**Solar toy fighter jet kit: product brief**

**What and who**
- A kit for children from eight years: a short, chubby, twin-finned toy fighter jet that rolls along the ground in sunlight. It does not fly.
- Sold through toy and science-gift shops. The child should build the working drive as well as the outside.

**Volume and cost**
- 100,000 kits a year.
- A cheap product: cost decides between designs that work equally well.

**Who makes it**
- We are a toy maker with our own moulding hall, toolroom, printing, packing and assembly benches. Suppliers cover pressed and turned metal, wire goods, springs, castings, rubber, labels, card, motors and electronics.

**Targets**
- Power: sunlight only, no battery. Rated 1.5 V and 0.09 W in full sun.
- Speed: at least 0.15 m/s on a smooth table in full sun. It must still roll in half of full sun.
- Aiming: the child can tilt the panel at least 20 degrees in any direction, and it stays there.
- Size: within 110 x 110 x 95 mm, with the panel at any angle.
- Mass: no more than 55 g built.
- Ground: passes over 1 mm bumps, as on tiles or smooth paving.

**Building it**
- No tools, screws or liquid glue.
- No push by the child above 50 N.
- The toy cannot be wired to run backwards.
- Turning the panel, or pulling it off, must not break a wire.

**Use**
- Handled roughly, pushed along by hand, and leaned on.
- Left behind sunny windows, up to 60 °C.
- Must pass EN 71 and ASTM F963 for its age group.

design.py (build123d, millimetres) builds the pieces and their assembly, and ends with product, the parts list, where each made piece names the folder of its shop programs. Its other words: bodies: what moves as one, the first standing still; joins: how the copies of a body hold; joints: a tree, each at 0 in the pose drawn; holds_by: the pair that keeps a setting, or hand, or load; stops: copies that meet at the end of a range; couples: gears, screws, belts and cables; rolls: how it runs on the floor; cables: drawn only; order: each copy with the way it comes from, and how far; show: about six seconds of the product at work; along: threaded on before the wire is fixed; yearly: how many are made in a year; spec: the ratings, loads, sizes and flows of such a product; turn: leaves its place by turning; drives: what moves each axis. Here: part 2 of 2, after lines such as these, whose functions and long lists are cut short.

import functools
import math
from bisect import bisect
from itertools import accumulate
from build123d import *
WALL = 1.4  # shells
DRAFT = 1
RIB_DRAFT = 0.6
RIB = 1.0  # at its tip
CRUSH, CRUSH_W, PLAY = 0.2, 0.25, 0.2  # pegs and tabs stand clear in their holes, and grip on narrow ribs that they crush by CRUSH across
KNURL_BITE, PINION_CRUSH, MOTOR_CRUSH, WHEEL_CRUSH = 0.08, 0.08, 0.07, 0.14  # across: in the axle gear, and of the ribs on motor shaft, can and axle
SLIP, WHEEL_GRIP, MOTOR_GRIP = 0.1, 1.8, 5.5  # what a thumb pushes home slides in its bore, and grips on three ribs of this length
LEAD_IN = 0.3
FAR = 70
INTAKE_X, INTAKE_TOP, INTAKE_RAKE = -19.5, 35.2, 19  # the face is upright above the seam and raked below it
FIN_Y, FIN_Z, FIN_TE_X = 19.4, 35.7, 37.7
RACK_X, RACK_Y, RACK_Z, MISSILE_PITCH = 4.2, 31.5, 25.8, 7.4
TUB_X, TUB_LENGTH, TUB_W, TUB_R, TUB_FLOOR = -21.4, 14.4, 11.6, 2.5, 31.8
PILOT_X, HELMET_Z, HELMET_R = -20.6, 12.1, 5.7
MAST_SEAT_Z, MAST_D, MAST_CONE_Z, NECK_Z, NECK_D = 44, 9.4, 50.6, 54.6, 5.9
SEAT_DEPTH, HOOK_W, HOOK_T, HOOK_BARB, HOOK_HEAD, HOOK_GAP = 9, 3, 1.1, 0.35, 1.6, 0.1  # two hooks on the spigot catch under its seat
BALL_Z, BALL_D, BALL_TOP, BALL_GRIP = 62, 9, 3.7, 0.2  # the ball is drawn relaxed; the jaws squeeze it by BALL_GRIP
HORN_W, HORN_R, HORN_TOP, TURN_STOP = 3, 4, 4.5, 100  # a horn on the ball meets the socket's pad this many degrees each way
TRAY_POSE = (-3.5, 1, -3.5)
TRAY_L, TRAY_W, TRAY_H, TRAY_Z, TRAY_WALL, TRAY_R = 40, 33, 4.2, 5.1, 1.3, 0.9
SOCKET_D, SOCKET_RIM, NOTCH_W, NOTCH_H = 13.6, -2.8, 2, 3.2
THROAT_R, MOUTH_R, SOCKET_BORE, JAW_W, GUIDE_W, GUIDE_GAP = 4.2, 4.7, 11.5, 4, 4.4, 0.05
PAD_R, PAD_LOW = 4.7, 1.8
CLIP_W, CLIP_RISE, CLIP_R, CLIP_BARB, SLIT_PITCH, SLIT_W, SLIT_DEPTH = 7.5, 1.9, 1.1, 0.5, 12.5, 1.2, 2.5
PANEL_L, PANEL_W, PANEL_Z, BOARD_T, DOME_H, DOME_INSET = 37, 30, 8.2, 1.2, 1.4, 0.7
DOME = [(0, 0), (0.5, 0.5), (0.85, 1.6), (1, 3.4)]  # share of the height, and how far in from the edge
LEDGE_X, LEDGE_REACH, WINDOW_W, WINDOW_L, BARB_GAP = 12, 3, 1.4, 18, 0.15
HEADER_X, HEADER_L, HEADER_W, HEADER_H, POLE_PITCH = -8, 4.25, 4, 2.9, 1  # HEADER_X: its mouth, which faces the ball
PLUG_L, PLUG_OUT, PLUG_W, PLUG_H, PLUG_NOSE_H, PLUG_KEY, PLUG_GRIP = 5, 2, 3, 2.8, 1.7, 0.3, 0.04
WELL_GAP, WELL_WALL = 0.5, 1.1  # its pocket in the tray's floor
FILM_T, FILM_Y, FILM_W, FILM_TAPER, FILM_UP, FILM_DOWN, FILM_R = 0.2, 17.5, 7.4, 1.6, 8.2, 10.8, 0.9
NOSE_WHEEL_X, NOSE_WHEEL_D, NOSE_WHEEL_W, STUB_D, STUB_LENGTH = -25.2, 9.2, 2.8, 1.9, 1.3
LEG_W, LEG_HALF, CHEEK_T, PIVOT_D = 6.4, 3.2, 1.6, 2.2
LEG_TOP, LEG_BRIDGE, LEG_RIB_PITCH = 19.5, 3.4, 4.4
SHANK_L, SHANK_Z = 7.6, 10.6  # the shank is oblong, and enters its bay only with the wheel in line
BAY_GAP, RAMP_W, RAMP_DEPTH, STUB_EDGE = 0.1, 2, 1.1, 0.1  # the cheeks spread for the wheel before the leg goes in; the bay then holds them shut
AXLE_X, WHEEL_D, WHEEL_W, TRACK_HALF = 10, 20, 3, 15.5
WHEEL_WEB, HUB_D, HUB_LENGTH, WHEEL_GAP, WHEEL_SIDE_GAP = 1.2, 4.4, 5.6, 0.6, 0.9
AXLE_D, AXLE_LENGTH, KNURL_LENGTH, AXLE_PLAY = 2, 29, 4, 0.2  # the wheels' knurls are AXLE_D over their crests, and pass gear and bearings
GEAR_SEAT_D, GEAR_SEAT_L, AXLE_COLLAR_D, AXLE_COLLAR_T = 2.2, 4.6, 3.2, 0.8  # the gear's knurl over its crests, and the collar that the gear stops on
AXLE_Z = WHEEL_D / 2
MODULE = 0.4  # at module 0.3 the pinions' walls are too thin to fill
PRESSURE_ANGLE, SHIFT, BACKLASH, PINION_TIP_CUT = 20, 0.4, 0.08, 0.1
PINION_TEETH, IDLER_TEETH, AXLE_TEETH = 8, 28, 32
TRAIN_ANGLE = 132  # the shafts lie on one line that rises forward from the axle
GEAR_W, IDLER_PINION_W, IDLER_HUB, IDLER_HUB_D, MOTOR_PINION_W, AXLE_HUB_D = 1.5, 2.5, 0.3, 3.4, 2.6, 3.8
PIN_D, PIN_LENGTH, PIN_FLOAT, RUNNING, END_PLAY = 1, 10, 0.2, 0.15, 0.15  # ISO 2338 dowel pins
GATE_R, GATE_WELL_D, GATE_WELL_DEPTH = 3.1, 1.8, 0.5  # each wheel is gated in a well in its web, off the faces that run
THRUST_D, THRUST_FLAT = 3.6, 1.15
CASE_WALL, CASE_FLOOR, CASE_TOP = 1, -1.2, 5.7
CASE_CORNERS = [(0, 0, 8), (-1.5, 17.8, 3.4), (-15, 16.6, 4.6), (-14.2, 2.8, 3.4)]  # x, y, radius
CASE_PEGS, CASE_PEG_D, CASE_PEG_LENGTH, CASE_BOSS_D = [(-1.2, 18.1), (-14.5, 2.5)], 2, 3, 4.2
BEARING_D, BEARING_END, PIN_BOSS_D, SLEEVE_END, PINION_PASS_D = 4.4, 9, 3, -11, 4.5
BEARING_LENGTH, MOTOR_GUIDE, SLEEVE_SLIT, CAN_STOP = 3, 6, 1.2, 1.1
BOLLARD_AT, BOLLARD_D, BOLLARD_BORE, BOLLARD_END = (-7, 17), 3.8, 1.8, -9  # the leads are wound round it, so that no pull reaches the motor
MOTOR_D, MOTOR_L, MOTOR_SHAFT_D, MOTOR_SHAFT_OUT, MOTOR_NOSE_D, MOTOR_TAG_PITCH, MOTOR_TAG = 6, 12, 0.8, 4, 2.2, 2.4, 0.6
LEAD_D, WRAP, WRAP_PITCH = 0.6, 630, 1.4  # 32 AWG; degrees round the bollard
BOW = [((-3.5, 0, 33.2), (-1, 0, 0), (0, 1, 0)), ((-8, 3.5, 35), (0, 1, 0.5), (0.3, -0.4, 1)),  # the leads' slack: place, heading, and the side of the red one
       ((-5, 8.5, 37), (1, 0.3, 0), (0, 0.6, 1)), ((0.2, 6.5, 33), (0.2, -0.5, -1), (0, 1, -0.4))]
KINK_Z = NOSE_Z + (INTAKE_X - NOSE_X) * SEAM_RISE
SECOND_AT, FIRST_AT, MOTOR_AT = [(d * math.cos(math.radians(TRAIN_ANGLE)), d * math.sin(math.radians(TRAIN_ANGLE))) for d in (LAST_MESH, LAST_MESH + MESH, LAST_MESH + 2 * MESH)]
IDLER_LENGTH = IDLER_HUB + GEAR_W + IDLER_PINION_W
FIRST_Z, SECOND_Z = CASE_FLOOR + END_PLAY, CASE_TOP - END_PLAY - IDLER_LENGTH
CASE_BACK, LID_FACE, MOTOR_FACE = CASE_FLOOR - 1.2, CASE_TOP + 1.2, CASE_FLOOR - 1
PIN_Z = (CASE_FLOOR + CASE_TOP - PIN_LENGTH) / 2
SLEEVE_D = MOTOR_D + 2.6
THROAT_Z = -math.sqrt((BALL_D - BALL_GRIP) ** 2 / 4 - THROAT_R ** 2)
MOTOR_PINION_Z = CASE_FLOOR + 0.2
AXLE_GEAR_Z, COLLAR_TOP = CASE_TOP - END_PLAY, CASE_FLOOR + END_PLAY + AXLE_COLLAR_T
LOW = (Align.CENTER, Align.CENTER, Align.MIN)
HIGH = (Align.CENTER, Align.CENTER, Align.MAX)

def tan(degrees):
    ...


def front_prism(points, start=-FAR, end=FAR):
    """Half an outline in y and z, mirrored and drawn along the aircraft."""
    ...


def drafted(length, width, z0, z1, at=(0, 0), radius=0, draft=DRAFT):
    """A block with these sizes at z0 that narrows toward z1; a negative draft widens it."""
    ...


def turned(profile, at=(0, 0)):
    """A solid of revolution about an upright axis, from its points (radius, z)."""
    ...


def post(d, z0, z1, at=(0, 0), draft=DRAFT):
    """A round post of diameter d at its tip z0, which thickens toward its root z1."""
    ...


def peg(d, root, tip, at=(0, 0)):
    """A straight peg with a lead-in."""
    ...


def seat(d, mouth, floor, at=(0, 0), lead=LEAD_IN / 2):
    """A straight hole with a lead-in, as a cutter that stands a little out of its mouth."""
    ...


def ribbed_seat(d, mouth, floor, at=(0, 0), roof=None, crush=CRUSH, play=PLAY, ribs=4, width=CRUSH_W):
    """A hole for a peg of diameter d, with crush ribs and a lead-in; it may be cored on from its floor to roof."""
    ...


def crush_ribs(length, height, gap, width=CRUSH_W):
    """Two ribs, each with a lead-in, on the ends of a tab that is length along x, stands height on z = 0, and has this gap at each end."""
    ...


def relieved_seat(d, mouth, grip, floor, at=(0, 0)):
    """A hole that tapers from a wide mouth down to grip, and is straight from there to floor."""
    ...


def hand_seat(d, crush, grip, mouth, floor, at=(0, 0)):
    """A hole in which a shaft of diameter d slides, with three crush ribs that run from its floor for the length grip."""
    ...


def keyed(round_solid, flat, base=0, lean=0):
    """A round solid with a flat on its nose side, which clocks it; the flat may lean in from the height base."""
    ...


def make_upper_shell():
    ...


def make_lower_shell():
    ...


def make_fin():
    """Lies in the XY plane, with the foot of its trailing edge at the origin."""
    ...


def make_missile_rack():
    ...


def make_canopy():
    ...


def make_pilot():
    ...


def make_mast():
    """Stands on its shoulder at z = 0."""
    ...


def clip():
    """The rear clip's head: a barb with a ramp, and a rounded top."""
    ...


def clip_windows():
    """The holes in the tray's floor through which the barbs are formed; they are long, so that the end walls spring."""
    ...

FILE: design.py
def clip_slits():
    top, x = TRAY_Z + TRAY_H, (TRAY_L - TRAY_WALL) / 2
    return [drafted(3 * TRAY_WALL, SLIT_W, top - SLIT_DEPTH, top + 1, (i * x, j * SLIT_PITCH / 2), draft=-DRAFT) for i in (-1, 1) for j in (-1, 1)]


def behind_stops(z0, z1):
    """The sector at the socket's rear that the horn can't enter; its two faces are the stops."""
    lean = TURN_STOP - 90
    apex = HORN_W / 2 / math.cos(math.radians(lean))
    with BuildPart() as sector:
        for z in (z0, z1):
            x = apex + (z - HORN_TOP) * tan(RIB_DRAFT)
            with BuildSketch(Plane.XY.offset(z)):
                Polygon((x, 0), (x + SOCKET_D * tan(lean), -SOCKET_D), (SOCKET_D, -SOCKET_D), (SOCKET_D, SOCKET_D), (x + SOCKET_D * tan(lean), SOCKET_D), align=None)
        loft(ruled=True)
    return sector.part


def over_ball():
    """The opening in which the horn swings and the leads rise; the jaws are formed through it."""
    top = TRAY_Z + TRAY_H
    return post(SOCKET_BORE + 0.1, 0, top, draft=RIB_DRAFT) - behind_stops(-1, top + 1)


def well(wall=0):
    """The pocket for the connector; it is open toward the ball, so that a pull on the leads draws the plug."""
    end = HEADER_X - HEADER_L - WELL_GAP - wall
    return drafted(-end - HORN_R - wall, HEADER_W + 2 * (WELL_GAP + wall), TRAY_Z - wall, TRAY_Z + TRAY_WALL + (wall == 0), ((end - HORN_R - wall) / 2, 0), 0.3 + wall, -DRAFT)


def socket_lining():
    """Two jaws on the ring hold the ball from below, guides front and rear centre it, and a pad at the rear bears on top."""
    wall, guide = SOCKET_BORE / 2 + 0.4, BALL_D / 2 + GUIDE_GAP
    with BuildPart() as jaws:
        add(turned([(wall, SOCKET_RIM), (wall, 0)]))
        Box(JAW_W, FAR, FAR, mode=Mode.INTERSECT)
        Sphere((BALL_D - BALL_GRIP) / 2, mode=Mode.SUBTRACT)
        add(turned([(MOUTH_R, SOCKET_RIM), (THROAT_R, THROAT_Z - 0.1), (THROAT_R, 0)]), mode=Mode.SUBTRACT)
    with BuildPart() as pad:
        add(post(2 * PAD_R, PAD_LOW, TRAY_Z))
        add(behind_stops(0, TRAY_Z), mode=Mode.INTERSECT)
    with BuildPart() as lining:
        add(turned([(wall, SOCKET_RIM), (wall, TRAY_Z)]))
        add(drafted(FAR, GUIDE_W, SOCKET_RIM, TRAY_Z, draft=-RIB_DRAFT), mode=Mode.INTERSECT)
        add(pad.part)
        Sphere(BALL_D / 2, mode=Mode.SUBTRACT)
        add(turned([(MOUTH_R, SOCKET_RIM), (guide, THROAT_Z), (guide, 0)]), mode=Mode.SUBTRACT)
        add(jaws.part)
    return lining.part


def make_panel_tray():
    """About the ball's centre; the socket is a thin notched ring, which springs."""
    top, floor, inner = TRAY_Z + TRAY_H, TRAY_Z + TRAY_WALL, TRAY_L / 2 - TRAY_WALL
    with BuildPart() as tray:
        add(drafted(TRAY_L, TRAY_W, top, TRAY_Z, radius=TRAY_R))
        add(drafted(2 * inner, TRAY_W - 2 * TRAY_WALL, floor, top + 1, radius=0.3, draft=-RIB_DRAFT), mode=Mode.SUBTRACT)
        add(post(SOCKET_D, SOCKET_RIM, TRAY_Z))
        fillet(tray.faces().sort_by(Axis.Z)[0].edges(), 0.4)
        add(well(WELL_WALL))
        # ledges under the panel
        add([drafted(RIB, LEDGE_REACH + 0.6, PANEL_Z, floor, (i * LEDGE_X, j * (TRAY_W / 2 - TRAY_WALL - LEDGE_REACH / 2 + 0.3)), draft=-DRAFT) for i in (-1, 1) for j in (-1, 1)])
        # a clip between two slits at each end
        add([clip(), clip().mirror(Plane.YZ)])
        add(clip_slits(), mode=Mode.SUBTRACT)
        add(clip_windows(), mode=Mode.SUBTRACT)
        # ball socket
        add(post(SOCKET_BORE - 0.1, TRAY_Z, SOCKET_RIM, draft=RIB_DRAFT), mode=Mode.SUBTRACT)
        add(socket_lining())
        add(over_ball(), mode=Mode.SUBTRACT)
        add(well(), mode=Mode.SUBTRACT)
        add(drafted(SOCKET_D + 2, NOTCH_W, SOCKET_RIM + NOTCH_H, SOCKET_RIM - 1, draft=-DRAFT), mode=Mode.SUBTRACT)
    return tray.part


def make_solar_panel():
    """Three cells on a board under domed epoxy; its back lies on z = 0."""
    with BuildPart() as panel:
        with BuildSketch():
            RectangleRounded(PANEL_L, PANEL_W, 0.8)
        extrude(amount=BOARD_T)
        for rise, less in DOME:
            with BuildSketch(Plane.XY.offset(BOARD_T + rise * DOME_H)):
                RectangleRounded(PANEL_L - 2 * (DOME_INSET + less), PANEL_W - 0.4 - 2 * less, 1.5)
        loft()
    return panel.part


def plug_nose(less=0):
    """The part of the plug that enters the header; a key on each side lets it in one way up only."""
    length = PLUG_L - PLUG_OUT
    with BuildPart() as nose:
        with Locations((-length / 2, 0, -HEADER_H / 2)):
            Box(length, PLUG_W - 2 * PLUG_KEY - less, PLUG_NOSE_H - less)
            with Locations((0, 0, PLUG_NOSE_H / 4)):
                Box(length, PLUG_W - less, PLUG_NOSE_H / 2 - less)
    return nose.part


def make_panel_socket():
    """JST SH header, which hangs from its solder side at z = 0 and has its mouth at x = 0."""
    with BuildPart() as header:
        Box(HEADER_L, HEADER_W, HEADER_H, align=(Align.MAX, Align.CENTER, Align.MAX))
        add(plug_nose(PLUG_GRIP), mode=Mode.SUBTRACT)
    return header.part


def make_motor_plug():
    """JST SH housing, crimped on the motor's leads; it lies as in the header."""
    with BuildPart() as plug:
        with Locations((PLUG_OUT / 2, 0, -HEADER_H / 2)):
            Box(PLUG_OUT, PLUG_W, PLUG_H)
        add(plug_nose())
    return plug.part


def film(corners):
    """A piece of self-adhesive film from its corners (x, y, radius), with the sticky side on z = 0."""
    with BuildPart() as piece:
        with BuildSketch():
            outline = Polygon(*[(x, y) for x, y, _ in corners], align=None)
            fillet([v for v in outline.vertices() if v.X > FILM_UP / 2], FILM_R)
        extrude(amount=FILM_T, dir=(0, 0, 1))
    return piece.part


def film_corners(length, left=0, right=0):
    """x runs away from the seam; one side or the other narrows toward the far end."""
    half = FILM_W / 2
    return [(0, -half, 0), (length, left - half, FILM_R), (length, half - right, FILM_R), (0, half, 0)]


def make_upper_intake_face():
    return film(film_corners(FILM_UP))


def make_left_intake_face():
    return film(film_corners(FILM_DOWN, left=FILM_TAPER))


def make_right_intake_face():
    return film(film_corners(FILM_DOWN, right=FILM_TAPER))


# ---------------------------------------------------------------- undercarriage

def leg_gap():
    """The room between the cheeks; a ramped channel in each leads a stub to its hole and spreads the cheeks."""
    half, top, tip = LEG_HALF - CHEEK_T, LEG_TOP - LEG_BRIDGE - NOSE_WHEEL_D / 2, -LEG_W / 2
    with BuildPart() as gap:
        add(front_prism([(half - (z - tip / 2) * tan(RIB_DRAFT), z) for z in (2 * tip, top)], -SHANK_L / 2 - 1, SHANK_L / 2 + 1))
        add(front_prism([(half + 2 * RAMP_DEPTH, 2 * tip), (half - RAMP_DEPTH / 4, -tip / 4)], -RAMP_W / 2, RAMP_W / 2))
    return gap.part


def make_nose_leg():
    """A fork about the nose wheel's axis."""
    top, shank = LEG_TOP - NOSE_WHEEL_D / 2, SHANK_Z - NOSE_WHEEL_D / 2
    with BuildPart() as leg:
        with BuildSketch(Plane.XZ):
            Circle(LEG_W / 2)
            Rectangle(LEG_W, top, align=(Align.CENTER, Align.MIN))
            with Locations((0, shank)):
                Rectangle(SHANK_L, top - shank, align=(Align.CENTER, Align.MIN))
        extrude(amount=LEG_HALF, both=True)
        fillet([e for e in leg.edges() if abs(e.center().Y) > 1 and e.center().Z < shank - 1], 0.4)
        add(leg_gap(), mode=Mode.SUBTRACT)
        Cylinder(PIVOT_D / 2, 4 * LEG_HALF, rotation=(90, 0, 0), mode=Mode.SUBTRACT)
        chamfer(leg.faces().sort_by(Axis.Z)[-1].edges(), LEAD_IN)
        with Locations(*[Location((s * LEG_RIB_PITCH / 2, 0, top - LEG_BRIDGE), (0, 0, 90)) for s in (-1, 1)]):
            add(crush_ribs(2 * LEG_HALF, LEG_BRIDGE - 0.1, BAY_GAP + LEG_BRIDGE / 2 * tan(RIB_DRAFT)))
    return leg.part


def make_nose_wheel():
    with BuildPart() as wheel:
        Cylinder(NOSE_WHEEL_D / 2, NOSE_WHEEL_W)
        fillet(wheel.edges().filter_by(GeomType.CIRCLE), 0.5)
        Cylinder(STUB_D / 2, NOSE_WHEEL_W + 2 * STUB_LENGTH)
        ends = wheel.edges().filter_by(GeomType.CIRCLE).sort_by(Axis.Z)
        chamfer([ends[0], ends[-1]], STUB_EDGE)
    return wheel.part


def make_rear_wheel():
    """Its outer face lies on z = 0, and its hub points inward."""
    r = WHEEL_D / 2
    with BuildPart() as wheel:
        Cylinder(r, WHEEL_W, align=LOW)
        fillet(wheel.edges().filter_by(GeomType.CIRCLE), 0.4)
        add(post(WHEEL_D - 2 * WALL, WHEEL_WEB, WHEEL_W + 1, draft=3), mode=Mode.SUBTRACT)
        add(post(HUB_D, HUB_LENGTH, WHEEL_WEB))
        add(hand_seat(AXLE_D, WHEEL_CRUSH, WHEEL_GRIP, HUB_LENGTH, TRACK_HALF - AXLE_LENGTH / 2), mode=Mode.SUBTRACT)
    return wheel.part


def axle_profile():
    """Radius and z, from the right end: a journal, the collar, the gear's seat with its lead-in, and a journal."""
    r, end, seat_end = AXLE_D / 2, AXLE_LENGTH / 2, COLLAR_TOP + GEAR_SEAT_L
    return [(r - 0.2, -end), (r, 0.2 - end), (r, COLLAR_TOP - AXLE_COLLAR_T), (AXLE_COLLAR_D / 2, COLLAR_TOP - AXLE_COLLAR_T), (AXLE_COLLAR_D / 2, COLLAR_TOP),
            (GEAR_SEAT_D / 2, COLLAR_TOP), (GEAR_SEAT_D / 2, seat_end), (r, seat_end + LEAD_IN), (r, end - 0.2), (r - 0.2, end)]


def make_rear_axle():
    """Knurled under the gear and both wheels; the knurls are drawn plain, at their crests"""
    with BuildPart() as axle:
        add(turned(axle_profile()))
    return axle.part


# ---------------------------------------------------------------- drive

def teeth(count, shift, tip_cut=0, turn=0):
    """An involute gear's outline, with a tooth at the angle turn."""
    pitch, angle = MODULE * count / 2, math.radians(PRESSURE_ANGLE)
    base, root, tip = pitch * math.cos(angle), pitch - MODULE * (1.25 - shift), pitch + MODULE * (1 + shift) - tip_cut
    involute = lambda r: math.tan(a := math.acos(min(base / r, 1))) - a
    thick = MODULE * (math.pi / 2 + 2 * shift * math.tan(angle)) - BACKLASH / 2
    half = lambda r: thick / (2 * pitch) + involute(pitch) - involute(r)
    low = max(base, root)
    with BuildSketch() as outline:
        with BuildLine():
            for k in range(count):
                middle, step = math.radians(turn) + 2 * math.pi * k / count, 2 * math.pi / count
                at = lambda r, side, on=0: (r * math.cos(middle + on + side * half(r)), r * math.sin(middle + on + side * half(r)))
                for side in (-1, 1):
                    ThreePointArc(at(low, side), at((low + tip) / 2, side), at(tip, side))
                    if low > root:
                        Line(at(root, side), at(low, side))
                Line(at(tip, -1), at(tip, 1))
                Line(at(root, 1), at(root, -1, step))
        make_face()
    return outline.sketch


def make_motor_pinion():
    with BuildPart() as pinion:
        extrude(teeth(PINION_TEETH, SHIFT, PINION_TIP_CUT), amount=MOTOR_PINION_W)
        add(ribbed_seat(MOTOR_SHAFT_D, 0, MOTOR_PINION_W, crush=PINION_CRUSH, play=PLAY / 2, ribs=3), mode=Mode.SUBTRACT)
    return pinion.part


def gate_well():
    """The dimple in a wheel's web that hides the gate's stub."""
    return post(GATE_WELL_D, IDLER_HUB + GATE_WELL_DEPTH, IDLER_HUB, (GATE_R, 0), 10)


def make_compound_gear():
    with BuildPart() as gear:
        Cylinder(IDLER_HUB_D / 2, IDLER_HUB, align=LOW)
        extrude(teeth(IDLER_TEETH, -SHIFT, turn=180 / IDLER_TEETH).moved(Location((0, 0, IDLER_HUB))), amount=GEAR_W)
        extrude(teeth(PINION_TEETH, SHIFT, PINION_TIP_CUT).moved(Location((0, 0, IDLER_HUB + GEAR_W))), amount=IDLER_PINION_W)
        add([seat(PIN_D + RUNNING, 0, IDLER_LENGTH), gate_well()], mode=Mode.SUBTRACT)
    return gear.part


def make_axle_gear():
    """Its hub stops on the axle's collar, and the two take the end thrust; the hub's toothed end lies on z = 0."""
    length = AXLE_GEAR_Z - COLLAR_TOP
    with BuildPart() as gear:
        add(post(AXLE_HUB_D, length, 0, draft=RIB_DRAFT))
        extrude(teeth(AXLE_TEETH, -SHIFT, turn=180 / AXLE_TEETH).moved(Location((0, 0, IDLER_HUB))), amount=GEAR_W)
        add([seat(GEAR_SEAT_D - KNURL_BITE, length, 0), gate_well()], mode=Mode.SUBTRACT)
    return gear.part


def case_outline(z, less=0):
    with BuildSketch(Plane.XY.offset(z)) as outline:
        with BuildLine():
            touch = []
            for (x0, y0, r0), (x1, y1, r1) in zip(CASE_CORNERS, CASE_CORNERS[1:] + CASE_CORNERS[:1]):
                out = math.atan2(y1 - y0, x1 - x0) - math.acos((r0 - r1) / math.hypot(x1 - x0, y1 - y0))
                touch.append(Line(*[(x + (r - less) * math.cos(out), y + (r - less) * math.sin(out)) for x, y, r in ((x0, y0, r0), (x1, y1, r1))]))
            for a, b in zip(touch, touch[1:] + touch[:1]):
                TangentArc(a @ 1, b @ 0, tangent=a % 1)
        make_face()
    return outline.sketch


def make_gear_case():
    inside = CASE_TOP - CASE_FLOOR
    with BuildPart() as room:
        extrude(case_outline(CASE_TOP, CASE_WALL), amount=-inside, taper=RIB_DRAFT)
        add([post(CASE_BOSS_D, CASE_TOP, CASE_FLOOR, at) for at in CASE_PEGS], mode=Mode.SUBTRACT)
        # the second idler's thrust pad is a full ring, with a flat that clears the first idler's wheel
        pad = keyed(post(THRUST_D, SECOND_Z - END_PLAY, CASE_FLOOR), THRUST_FLAT, SECOND_Z - END_PLAY - 1, RIB_DRAFT)
        add(pad.moved(Location(SECOND_AT, TRAIN_ANGLE + 180)), mode=Mode.SUBTRACT)
    with BuildPart() as case:
        extrude(case_outline(CASE_TOP), amount=CASE_BACK - CASE_TOP, taper=RIB_DRAFT)
        add(room.part, mode=Mode.SUBTRACT)
        add(post(BEARING_D, -BEARING_END, CASE_BACK))
        add(post(SLEEVE_D - 0.3, SLEEVE_END, CASE_BACK, MOTOR_AT))
        add([post(PIN_BOSS_D, PIN_Z - PIN_FLOAT - 1, CASE_BACK, at) for at in (FIRST_AT, SECOND_AT)])
        add(post(BOLLARD_D, BOLLARD_END, CASE_BACK, BOLLARD_AT))
        add(post(BOLLARD_BORE, CASE_BACK, BOLLARD_END, BOLLARD_AT), mode=Mode.SUBTRACT)
        add(hand_seat(MOTOR_D, MOTOR_CRUSH, MOTOR_GRIP, MOTOR_FACE - MOTOR_GUIDE, MOTOR_FACE, MOTOR_AT), mode=Mode.SUBTRACT)  # for a 6 mm coreless can
        add(post(MOTOR_D + SLIP + 2 * LEAD_IN, MOTOR_FACE - MOTOR_GUIDE, SLEEVE_END, MOTOR_AT), mode=Mode.SUBTRACT)
        add(drafted(SLEEVE_SLIT, MOTOR_D, CASE_BACK, SLEEVE_END - 1, (MOTOR_AT[0], MOTOR_AT[1] + MOTOR_D / 2), draft=-DRAFT), mode=Mode.SUBTRACT)  # the split sleeve springs
        add([seat(PIN_D + 0.02, CASE_FLOOR, PIN_Z - PIN_FLOAT, FIRST_AT), post(PIN_D + 0.02, PIN_Z - PIN_FLOAT, CASE_TOP, SECOND_AT, 0)], mode=Mode.SUBTRACT)
        add([ribbed_seat(CASE_PEG_D, CASE_TOP, CASE_TOP - CASE_PEG_LENGTH - 0.2, at, CASE_FLOOR) for at in CASE_PEGS], mode=Mode.SUBTRACT)
        add([relieved_seat(AXLE_D + AXLE_PLAY, CASE_FLOOR, BEARING_LENGTH - BEARING_END, -BEARING_END), post(PINION_PASS_D, MOTOR_FACE - 1, CASE_FLOOR, MOTOR_AT)], mode=Mode.SUBTRACT)
    return case.part


def make_gear_lid():
    with BuildPart() as lid:
        extrude(case_outline(CASE_TOP), amount=LID_FACE - CASE_TOP, taper=3)
        add(post(BEARING_D, BEARING_END, LID_FACE))
        add([post(PIN_BOSS_D, PIN_Z + PIN_LENGTH + PIN_FLOAT + 1, LID_FACE, at) for at in (FIRST_AT, SECOND_AT)])
        thrust = FIRST_Z + IDLER_LENGTH + END_PLAY
        add(post(PIN_BOSS_D, thrust, CASE_TOP, FIRST_AT))
        add([peg(CASE_PEG_D, CASE_TOP, CASE_TOP - CASE_PEG_LENGTH, at) for at in CASE_PEGS])
        add([seat(PIN_D + 0.02, z, PIN_Z + PIN_LENGTH + PIN_FLOAT, at) for at, z in ((FIRST_AT, thrust), (SECOND_AT, CASE_TOP))], mode=Mode.SUBTRACT)
        add(seat(AXLE_D + AXLE_PLAY, CASE_TOP, BEARING_END), mode=Mode.SUBTRACT)
    return lid.part


def make_gear_pin():
    with BuildPart() as pin:
        Cylinder(PIN_D / 2, PIN_LENGTH, align=LOW)
        chamfer(pin.edges().filter_by(GeomType.CIRCLE), 0.1)
    return pin.part


def make_motor_can():
    """The front face lies on z = 0; its two leads leave the rear cap through short sleeves."""
    with BuildPart() as can:
        Cylinder(MOTOR_D / 2, MOTOR_L, align=HIGH)
        fillet(can.edges().group_by(Axis.Z)[-1], 0.4)
        Cylinder(MOTOR_NOSE_D / 2, 0.5, align=LOW)
        with Locations((0, 0, -MOTOR_L)):
            Cylinder(MOTOR_D / 2 - 0.5, 0.8, mode=Mode.SUBTRACT)
        with Locations(*[(s * MOTOR_TAG_PITCH / 2, 0, 0.4 - MOTOR_L) for s in (-1, 1)]):
            Cylinder(0.4, MOTOR_TAG + 0.4, align=HIGH)
        with Locations((0, 0, 0.5)):
            Hole(MOTOR_SHAFT_D / 2 + 0.03, MOTOR_L - 1.5)
    return can.part


def make_motor_shaft():
    with BuildPart() as shaft:
        with Locations((0, 0, MOTOR_SHAFT_OUT)):
            Cylinder(MOTOR_SHAFT_D / 2, MOTOR_SHAFT_OUT + MOTOR_L - 3, align=HIGH)
        chamfer(shaft.edges().group_by(Axis.Z)[-1], 0.1)
    return shaft.part


# ---------------------------------------------------------------- assembly

DRIVE = Location((AXLE_X, 0, AXLE_Z), (90, 0, 0))
TRAY = Location((0, 0, BALL_Z), TRAY_POSE)
HEADER = TRAY * Location((HEADER_X, 0, PANEL_Z))


def in_drive(at, z, flip=False):
    """A place on a shaft of the gear train, turned so that teeth meet gaps."""
    return DRIVE * Location((*at, z), (0, 0, TRAIN_ANGLE)) * Rotation(180 * flip, 0, 0)


if __name__ == "__main__":
    fin, rack, wheel, face = make_fin(), make_missile_rack(), make_rear_wheel(), make_upper_intake_face()
    idler, pin = make_compound_gear(), make_gear_pin()
    assembly = Compound(children=[
        Location() * make_lower_shell(),  # Lower shell-1
        Location() * make_upper_shell(),  # Upper shell-1
        *[Location((FIN_TE_X, s * FIN_Y, FIN_Z), (90, 0, 0)) * fin for s in (-1, 1)],  # Fin
        *[Location((RACK_X, s * RACK_Y, RACK_Z)) * rack for s in (-1, 1)],  # Missile rack
        *[Location((INTAKE_X, s * FILM_Y, KINK_Z), (0, DRAFT - 90, 0)) * face for s in (-1, 1)],  # Upper intake face
        Location((INTAKE_X, -FILM_Y, KINK_Z), (0, -90 - INTAKE_RAKE, 180)) * make_left_intake_face(),  # Left intake face-1
        Location((INTAKE_X, FILM_Y, KINK_Z), (0, -90 - INTAKE_RAKE, 180)) * make_right_intake_face(),  # Right intake face-1
        Location((PILOT_X, 0, TUB_FLOOR)) * make_pilot(),  # Pilot-1
        Location() * make_canopy(),  # Canopy-1
        Location((0, 0, MAST_SEAT_Z)) * make_mast(),  # Mast-1
        TRAY * make_panel_tray(),  # Panel tray-1
        TRAY * Location((0, 0, PANEL_Z)) * make_solar_panel(),  # Solar panel-1
        HEADER * make_panel_socket(),  # Panel socket-1
        HEADER * make_motor_plug(),  # Motor plug-1
        Location((NOSE_WHEEL_X, 0, NOSE_WHEEL_D / 2)) * make_nose_leg(),  # Nose leg-1
        Location((NOSE_WHEEL_X, 0, NOSE_WHEEL_D / 2), (90, 0, 0)) * make_nose_wheel(),  # Nose wheel-1
        *[Location((AXLE_X, s * TRACK_HALF, AXLE_Z), (s * 90, 0, 0)) * wheel for s in (-1, 1)],  # Rear wheel
        DRIVE * make_rear_axle(),  # Rear axle-1
        DRIVE * make_gear_case(),  # Gear case-1
        DRIVE * make_gear_lid(),  # Gear lid-1
        in_drive((0, 0), AXLE_GEAR_Z, flip=True) * make_axle_gear(),  # Axle gear-1
        *[in_drive(at, z) * idler for at, z in ((FIRST_AT, FIRST_Z), (SECOND_AT, SECOND_Z))],  # Compound gear
        *[in_drive(at, PIN_Z) * pin for at in (FIRST_AT, SECOND_AT)],  # Gear pin
        DRIVE * Location((*MOTOR_AT, MOTOR_FACE)) * make_motor_can(),  # Motor can-1
        in_drive(MOTOR_AT, MOTOR_FACE) * make_motor_shaft(),  # Motor shaft-1
        in_drive(MOTOR_AT, MOTOR_PINION_Z) * make_motor_pinion(),  # Motor pinion-1
    ])


def point(frame, *xyz):
    return [round(v, 3) for v in (frame * Location(xyz)).position]


def way(frame, *xyz):
    return [round(v, 4) for v in (frame * Location(xyz)).position - frame.position]


def lead(s):
    """From the plug down the mast's groove, through a slack bow in the hump, round the bollard and to the motor's cap."""
    side, cap, r = s * POLE_PITCH / 2, MOTOR_FACE - MOTOR_L - MOTOR_TAG, BOLLARD_D / 2 + 0.75 * LEAD_D
    (x, y), tag, last = BOLLARD_AT, MOTOR_AT[0] - s * MOTOR_TAG_PITCH / 2, BOLLARD_END + 1.8 - s * LEAD_D * 0.55
    turns = [math.radians(a) for a in range(WRAP, -1, -45)]
    inlet = x - r + s * LEAD_D * 0.55
    return [["panel", point(HEADER, PLUG_OUT, side, -HEADER_H / 2), way(HEADER, 1, 0, 0)],
            ["panel", point(HEADER, PLUG_OUT + 3, side, -HEADER_H / 2), way(HEADER, 1, 0, 0)],
            ["frame", [0, side, BALL_Z + BALL_TOP - 0.5], DOWN],
            ["frame", [0, side, MAST_SEAT_Z - SEAT_DEPTH + 1.5], DOWN],
            *[["frame", list(Vector(at) + Vector(beside) * side), list(heading)] for at, heading, beside in BOW],
            *[["frame", point(DRIVE, x + r * math.sin(a), y + r * math.cos(a), last + WRAP_PITCH * a / (2 * math.pi)), way(DRIVE, -math.cos(a), math.sin(a), -0.1)] for a in turns],
            ["frame", point(DRIVE, inlet, y + r, SLEEVE_END), RIGHT],
            ["frame", point(DRIVE, inlet, MOTOR_AT[1] + 1, cap), RIGHT],
            ["frame", point(DRIVE, (inlet + tag) / 2, MOTOR_AT[1] + 0.5, cap - (inlet - tag) / 2), [-1, 0, 0]],
            ["frame", point(DRIVE, tag, MOTOR_AT[1], cap), LEFT]]


GREY, PALE = "#aeb1ae plastic", "#cfcdcc plastic"
MOTOR = "coreless motor 6 x 12, shaft 0.8, 1.5 V, 50 mA, 10000 rpm"  # the stock can; winding and ratings are estimates
PANEL = "epoxy solar panel 37 x 30, 3 cells, 1.5 V 60 mA"  # cells and ratings are estimates
UP, DOWN, LEFT, RIGHT = [0, 0, 1], [0, 0, -1], [0, -1, 0], [0, 1, 0]
TURN_RANGE = [s * TURN_STOP - int(TRAY_POSE[2]) for s in (-1, 1)]

product = {
    "name": "Solar fighter jet kit",
    "yearly": 100000,
    "pieces": {
        "Lower shell": {"folder": "lower_shell", "material": "ABS", "finish": GREY},
        "Upper shell": {"folder": "upper_shell", "material": "ABS", "finish": GREY},
        "Fin": {"folder": "fin", "material": "TPU", "finish": GREY},
        "Missile rack": {"folder": "missile_rack", "material": "TPU", "finish": PALE},
        "Upper intake face": {"folder": "upper_intake_face", "material": "PET", "finish": "black plastic"},
        "Left intake face": {"folder": "left_intake_face", "material": "PET", "finish": "black plastic"},
        "Right intake face": {"folder": "right_intake_face", "material": "PET", "finish": "black plastic"},
        "Pilot": {"folder": "pilot", "material": "ABS", "finish": GREY},
        "Canopy": {"folder": "canopy", "material": "PC", "finish": "clear"},
        "Mast": {"folder": "mast", "material": "ABS", "finish": GREY},
        "Panel tray": {"folder": "panel_tray", "material": "ABS", "finish": GREY},
        "Solar panel": {"bought": PANEL, "material": "fibreglass, silicon and epoxy", "finish": "#2b2430 plastic", "grams": 4.6},
        "Panel socket": {"bought": "JST SH header SM02B-SRSS-TB, 2 poles, side entry, keyed, 1 A", "material": "PA6", "finish": "white plastic", "grams": 0.06},
        "Motor plug": {"bought": "JST SH plug SHR-02V-S, 2 poles, keyed, 1 A, crimped on 32 AWG", "material": "PBT", "finish": "white plastic", "grams": 0.04},
        "Nose leg": {"folder": "nose_leg", "material": "ABS", "finish": GREY},
        "Nose wheel": {"folder": "nose_wheel", "material": "ABS", "finish": GREY},
        "Rear wheel": {"folder": "rear_wheel", "material": "ABS", "finish": GREY},
        "Rear axle": {"folder": "rear_axle", "material": "cold-heading steel C10C", "finish": "nickel"},
        "Gear case": {"folder": "gear_case", "material": "acetal (POM)", "finish": GREY},
        "Gear lid": {"folder": "gear_lid", "material": "acetal (POM)", "finish": GREY},
        "Axle gear": {"folder": "axle_gear", "material": "acetal (POM)", "finish": "white plastic"},
        "Compound gear": {"folder": "compound_gear", "material": "acetal (POM)", "finish": "white plastic"},
        "Motor pinion": {"folder": "motor_pinion", "material": "acetal (POM)", "finish": "white plastic"},
        "Gear pin": {"bought": "ISO2338 1x10"},
        "Motor can": {"bought": MOTOR, "material": "steel, nickel plated", "finish": "nickel", "grams": 1.33},
        "Motor shaft": {"bought": MOTOR, "material": "stainless steel", "finish": "steel", "grams": 0.07},
    },
    "bodies": {
        "frame": ["Lower shell-1"],
        "axle": ["Rear axle-1", "Axle gear-1", "Rear wheel-1", "Rear wheel-2"],
        "second idler": ["Compound gear-2"],
        "first idler": ["Compound gear-1"],
        "rotor": ["Motor shaft-1", "Motor pinion-1"],
        "nose wheel": ["Nose wheel-1"],
        "panel": ["Panel tray-1", "Solar panel-1", "Panel socket-1", "Motor plug-1"],
    },
    "joins": [
        # pegs, tabs, spigot and motor grip on crush ribs, the wheels by ribs on their knurls, and the axle gear on its knurl
        *[[copy, "Upper shell-1", "press"] for copy in ("Lower shell-1", "Fin-1", "Fin-2", "Missile rack-1", "Missile rack-2", "Pilot-1", "Canopy-1", "Mast-1")],
        *[[copy, "Upper shell-1", "glue"] for copy in ("Upper intake face-1", "Upper intake face-2")],  # self-adhesive film
        *[[copy, "Lower shell-1", "glue"] for copy in ("Left intake face-1", "Right intake face-1")],
        ["Nose leg-1", "Lower shell-1", "press"],
        ["Mast-1", "Upper shell-1", "snap"],
        ["Panel socket-1", "Solar panel-1", "solder"],
        ["Motor plug-1", "Panel socket-1", "press"],
        ["Solar panel-1", "Panel tray-1", "snap"],
        ["Panel tray-1", "Mast-1", "snap"],
        ["Nose wheel-1", "Nose leg-1", "snap"],
        ["Gear lid-1", "Gear case-1", "press"],
        ["Motor can-1", "Gear case-1", "press"],
        ["Motor pinion-1", "Motor shaft-1", "press"],
        *[[copy, "Rear axle-1", "press"] for copy in ("Axle gear-1", "Rear wheel-1", "Rear wheel-2")],
    ],
    "joints": [
        {"name": "rear axle", "type": "hinge", "on": "frame", "moves": "axle", "at": point(DRIVE, 0, 0, 0), "axis": LEFT},
        {"name": "second idler", "type": "hinge", "on": "frame", "moves": "second idler", "at": point(DRIVE, *SECOND_AT, SECOND_Z + GEAR_W), "axis": LEFT},
        {"name": "first idler", "type": "hinge", "on": "frame", "moves": "first idler", "at": point(DRIVE, *FIRST_AT, FIRST_Z + GEAR_W), "axis": LEFT},
        {"name": "rotor", "type": "hinge", "on": "frame", "moves": "rotor", "at": point(DRIVE, *MOTOR_AT, MOTOR_FACE), "axis": LEFT},
        {"name": "nose wheel", "type": "hinge", "on": "frame", "moves": "nose wheel", "at": [NOSE_WHEEL_X, 0, NOSE_WHEEL_D / 2], "axis": LEFT},
        {"name": "panel", "type": "ball", "on": "frame", "moves": "panel", "at": [0, 0, BALL_Z], "axis": UP,
         "range": {"tilt": [-28, 26], "lean": [-30, 23], "turn": TURN_RANGE}, "holds_by": ["Panel tray-1", "Mast-1"]},
    ],
    "stops": [{"joint": "panel.turn", "at": at, "between": ["Panel tray-1", "Mast-1"]} for at in TURN_RANGE],
    "couples": [
        {"follows": "second idler", "drive": "rear axle", "ratio": -AXLE_TEETH / PINION_TEETH, "between": ["Compound gear-2", "Axle gear-1"]},
        {"follows": "first idler", "drive": "second idler", "ratio": -IDLER_TEETH / PINION_TEETH, "between": ["Compound gear-1", "Compound gear-2"]},
        {"follows": "rotor", "drive": "first idler", "ratio": -IDLER_TEETH / PINION_TEETH, "between": ["Motor pinion-1", "Compound gear-1"]},
    ],
    # 0.03 mN m x 49 x 65% gives 1 mN m at 204 rpm, which is 0.21 m/s on 20 mm wheels; stalled, the panel's 66 mA give 1.25 mN m
    "drives": [{"joint": "rear axle", "by": ["Motor can-1", "Motor shaft-1"], "rated": 0.00095, "peak": 0.00125, "speed": 1220}],
    # The train has no brake or worm: a push on the toy or a wheel spins the motor
    "rolls": {"along": [-1, 0, 0], "wheels": [["rear axle", "Rear wheel-1", "Rear wheel-2"], ["nose wheel", "Nose wheel-1"]], "driven_by": "rear axle"},
    # One rail: the panel, 1.5 V and 60 mA in full sun, feeds the motor (50 mA) through its keyed socket, the plug (1 A) and a red and a black lead.
    # There is no driver, switch, sensor or stop button: shade stops the toy.
    "cables": [{"d": LEAD_D, "finish": "red plastic", "through": lead(1)}, {"d": LEAD_D, "finish": "black plastic", "through": lead(-1)}],

    # The motor comes with its leads and plug, and they are wound round the bollard in the finished drive. The plug is passed up through
    # the mast's seat, and holds the leads taut and clear of the ribs while the shells close. It then goes through the tray's socket into
    # the panel, with 40 mm of lead free above the shell. The mast is slid over the leads, and takes the slack down into the hump.
    "order": [
        {"put": ["Lower shell-1"]},
        {"group": "nose gear", "steps": [{"put": ["Nose leg-1"]}, {"put": ["Nose wheel-1"], "from": DOWN, "travel": 10}]},
        {"put": ["@nose gear"], "from": DOWN, "travel": 20},
        {"group": "motor", "steps": [{"put": ["Motor can-1", "Motor shaft-1"]}, {"put": ["Motor pinion-1"], "from": LEFT, "travel": 6}]},
        {"group": "axle", "steps": [{"put": ["Rear axle-1"]}, {"put": ["Axle gear-1"], "from": LEFT, "travel": 20}]},
        {"group": "drive", "steps": [
            {"put": ["Gear case-1"]},
            {"put": ["@motor"], "from": RIGHT, "travel": 16},
            {"put": ["Gear pin-1", "Gear pin-2"], "from": LEFT, "travel": 12},
            {"put": ["Compound gear-1"], "from": LEFT, "travel": 12},
            {"put": ["Compound gear-2"], "from": LEFT, "travel": 12},
            {"put": ["@axle"], "from": LEFT, "travel": 25},
            {"put": ["Gear lid-1"], "from": LEFT, "travel": 15},
            {"put": ["Rear wheel-1"], "from": LEFT, "travel": 8},
            {"put": ["Rear wheel-2"], "from": RIGHT, "travel": 8}]},
        {"put": ["@drive"], "from": UP, "travel": 40},
        {"put": ["Upper shell-1"], "from": UP, "travel": 25},
        {"group": "cell", "steps": [
            {"put": ["Solar panel-1"]},
            {"put": ["Panel socket-1"], "from": way(TRAY, 0, 0, -1), "travel": 5},
            {"put": ["Motor plug-1"], "from": way(TRAY, 1, 0, 0), "travel": 5}]},
        {"group": "panel", "steps": [{"put": ["Panel tray-1"]}, {"put": ["@cell"], "from": way(TRAY, 0, 0, 1), "travel": 8}]},
        {"put": ["Mast-1"], "from": UP, "travel": 14},
        {"put": ["Pilot-1"], "from": UP, "travel": 20},
        {"put": ["Canopy-1"], "from": UP, "travel": 22},
        {"put": ["@panel"], "from": way(TRAY, 0, 0, 1), "travel": 12},
        {"put": ["Fin-1", "Fin-2"], "from": UP, "travel": 8},
        {"put": ["Missile rack-1", "Missile rack-2"], "from": DOWN, "travel": 10},
        {"put": ["Upper intake face-1", "Upper intake face-2"], "from": [-1, 0, 0], "travel": 5},
        {"put": ["Left intake face-1", "Right intake face-1"], "from": [-1, 0, -0.3], "travel": 5},
    ],
    "show": [
        {"move": {"panel.turn": 60, "panel.tilt": 18}, "seconds": 1.2},
        {"move": {"panel.turn": -40, "panel.tilt": 0, "panel.lean": -18}, "seconds": 1.3},
        {"move": {"rear axle": 1080}, "seconds": 2.5, "steady": True},
        {"move": {"panel.turn": 0, "panel.lean": 0}, "seconds": 1},
    ],
    "spec": {"size": [95, 100, 75], "grams": 47, "volts": 1.5, "watts": 0.09},
}
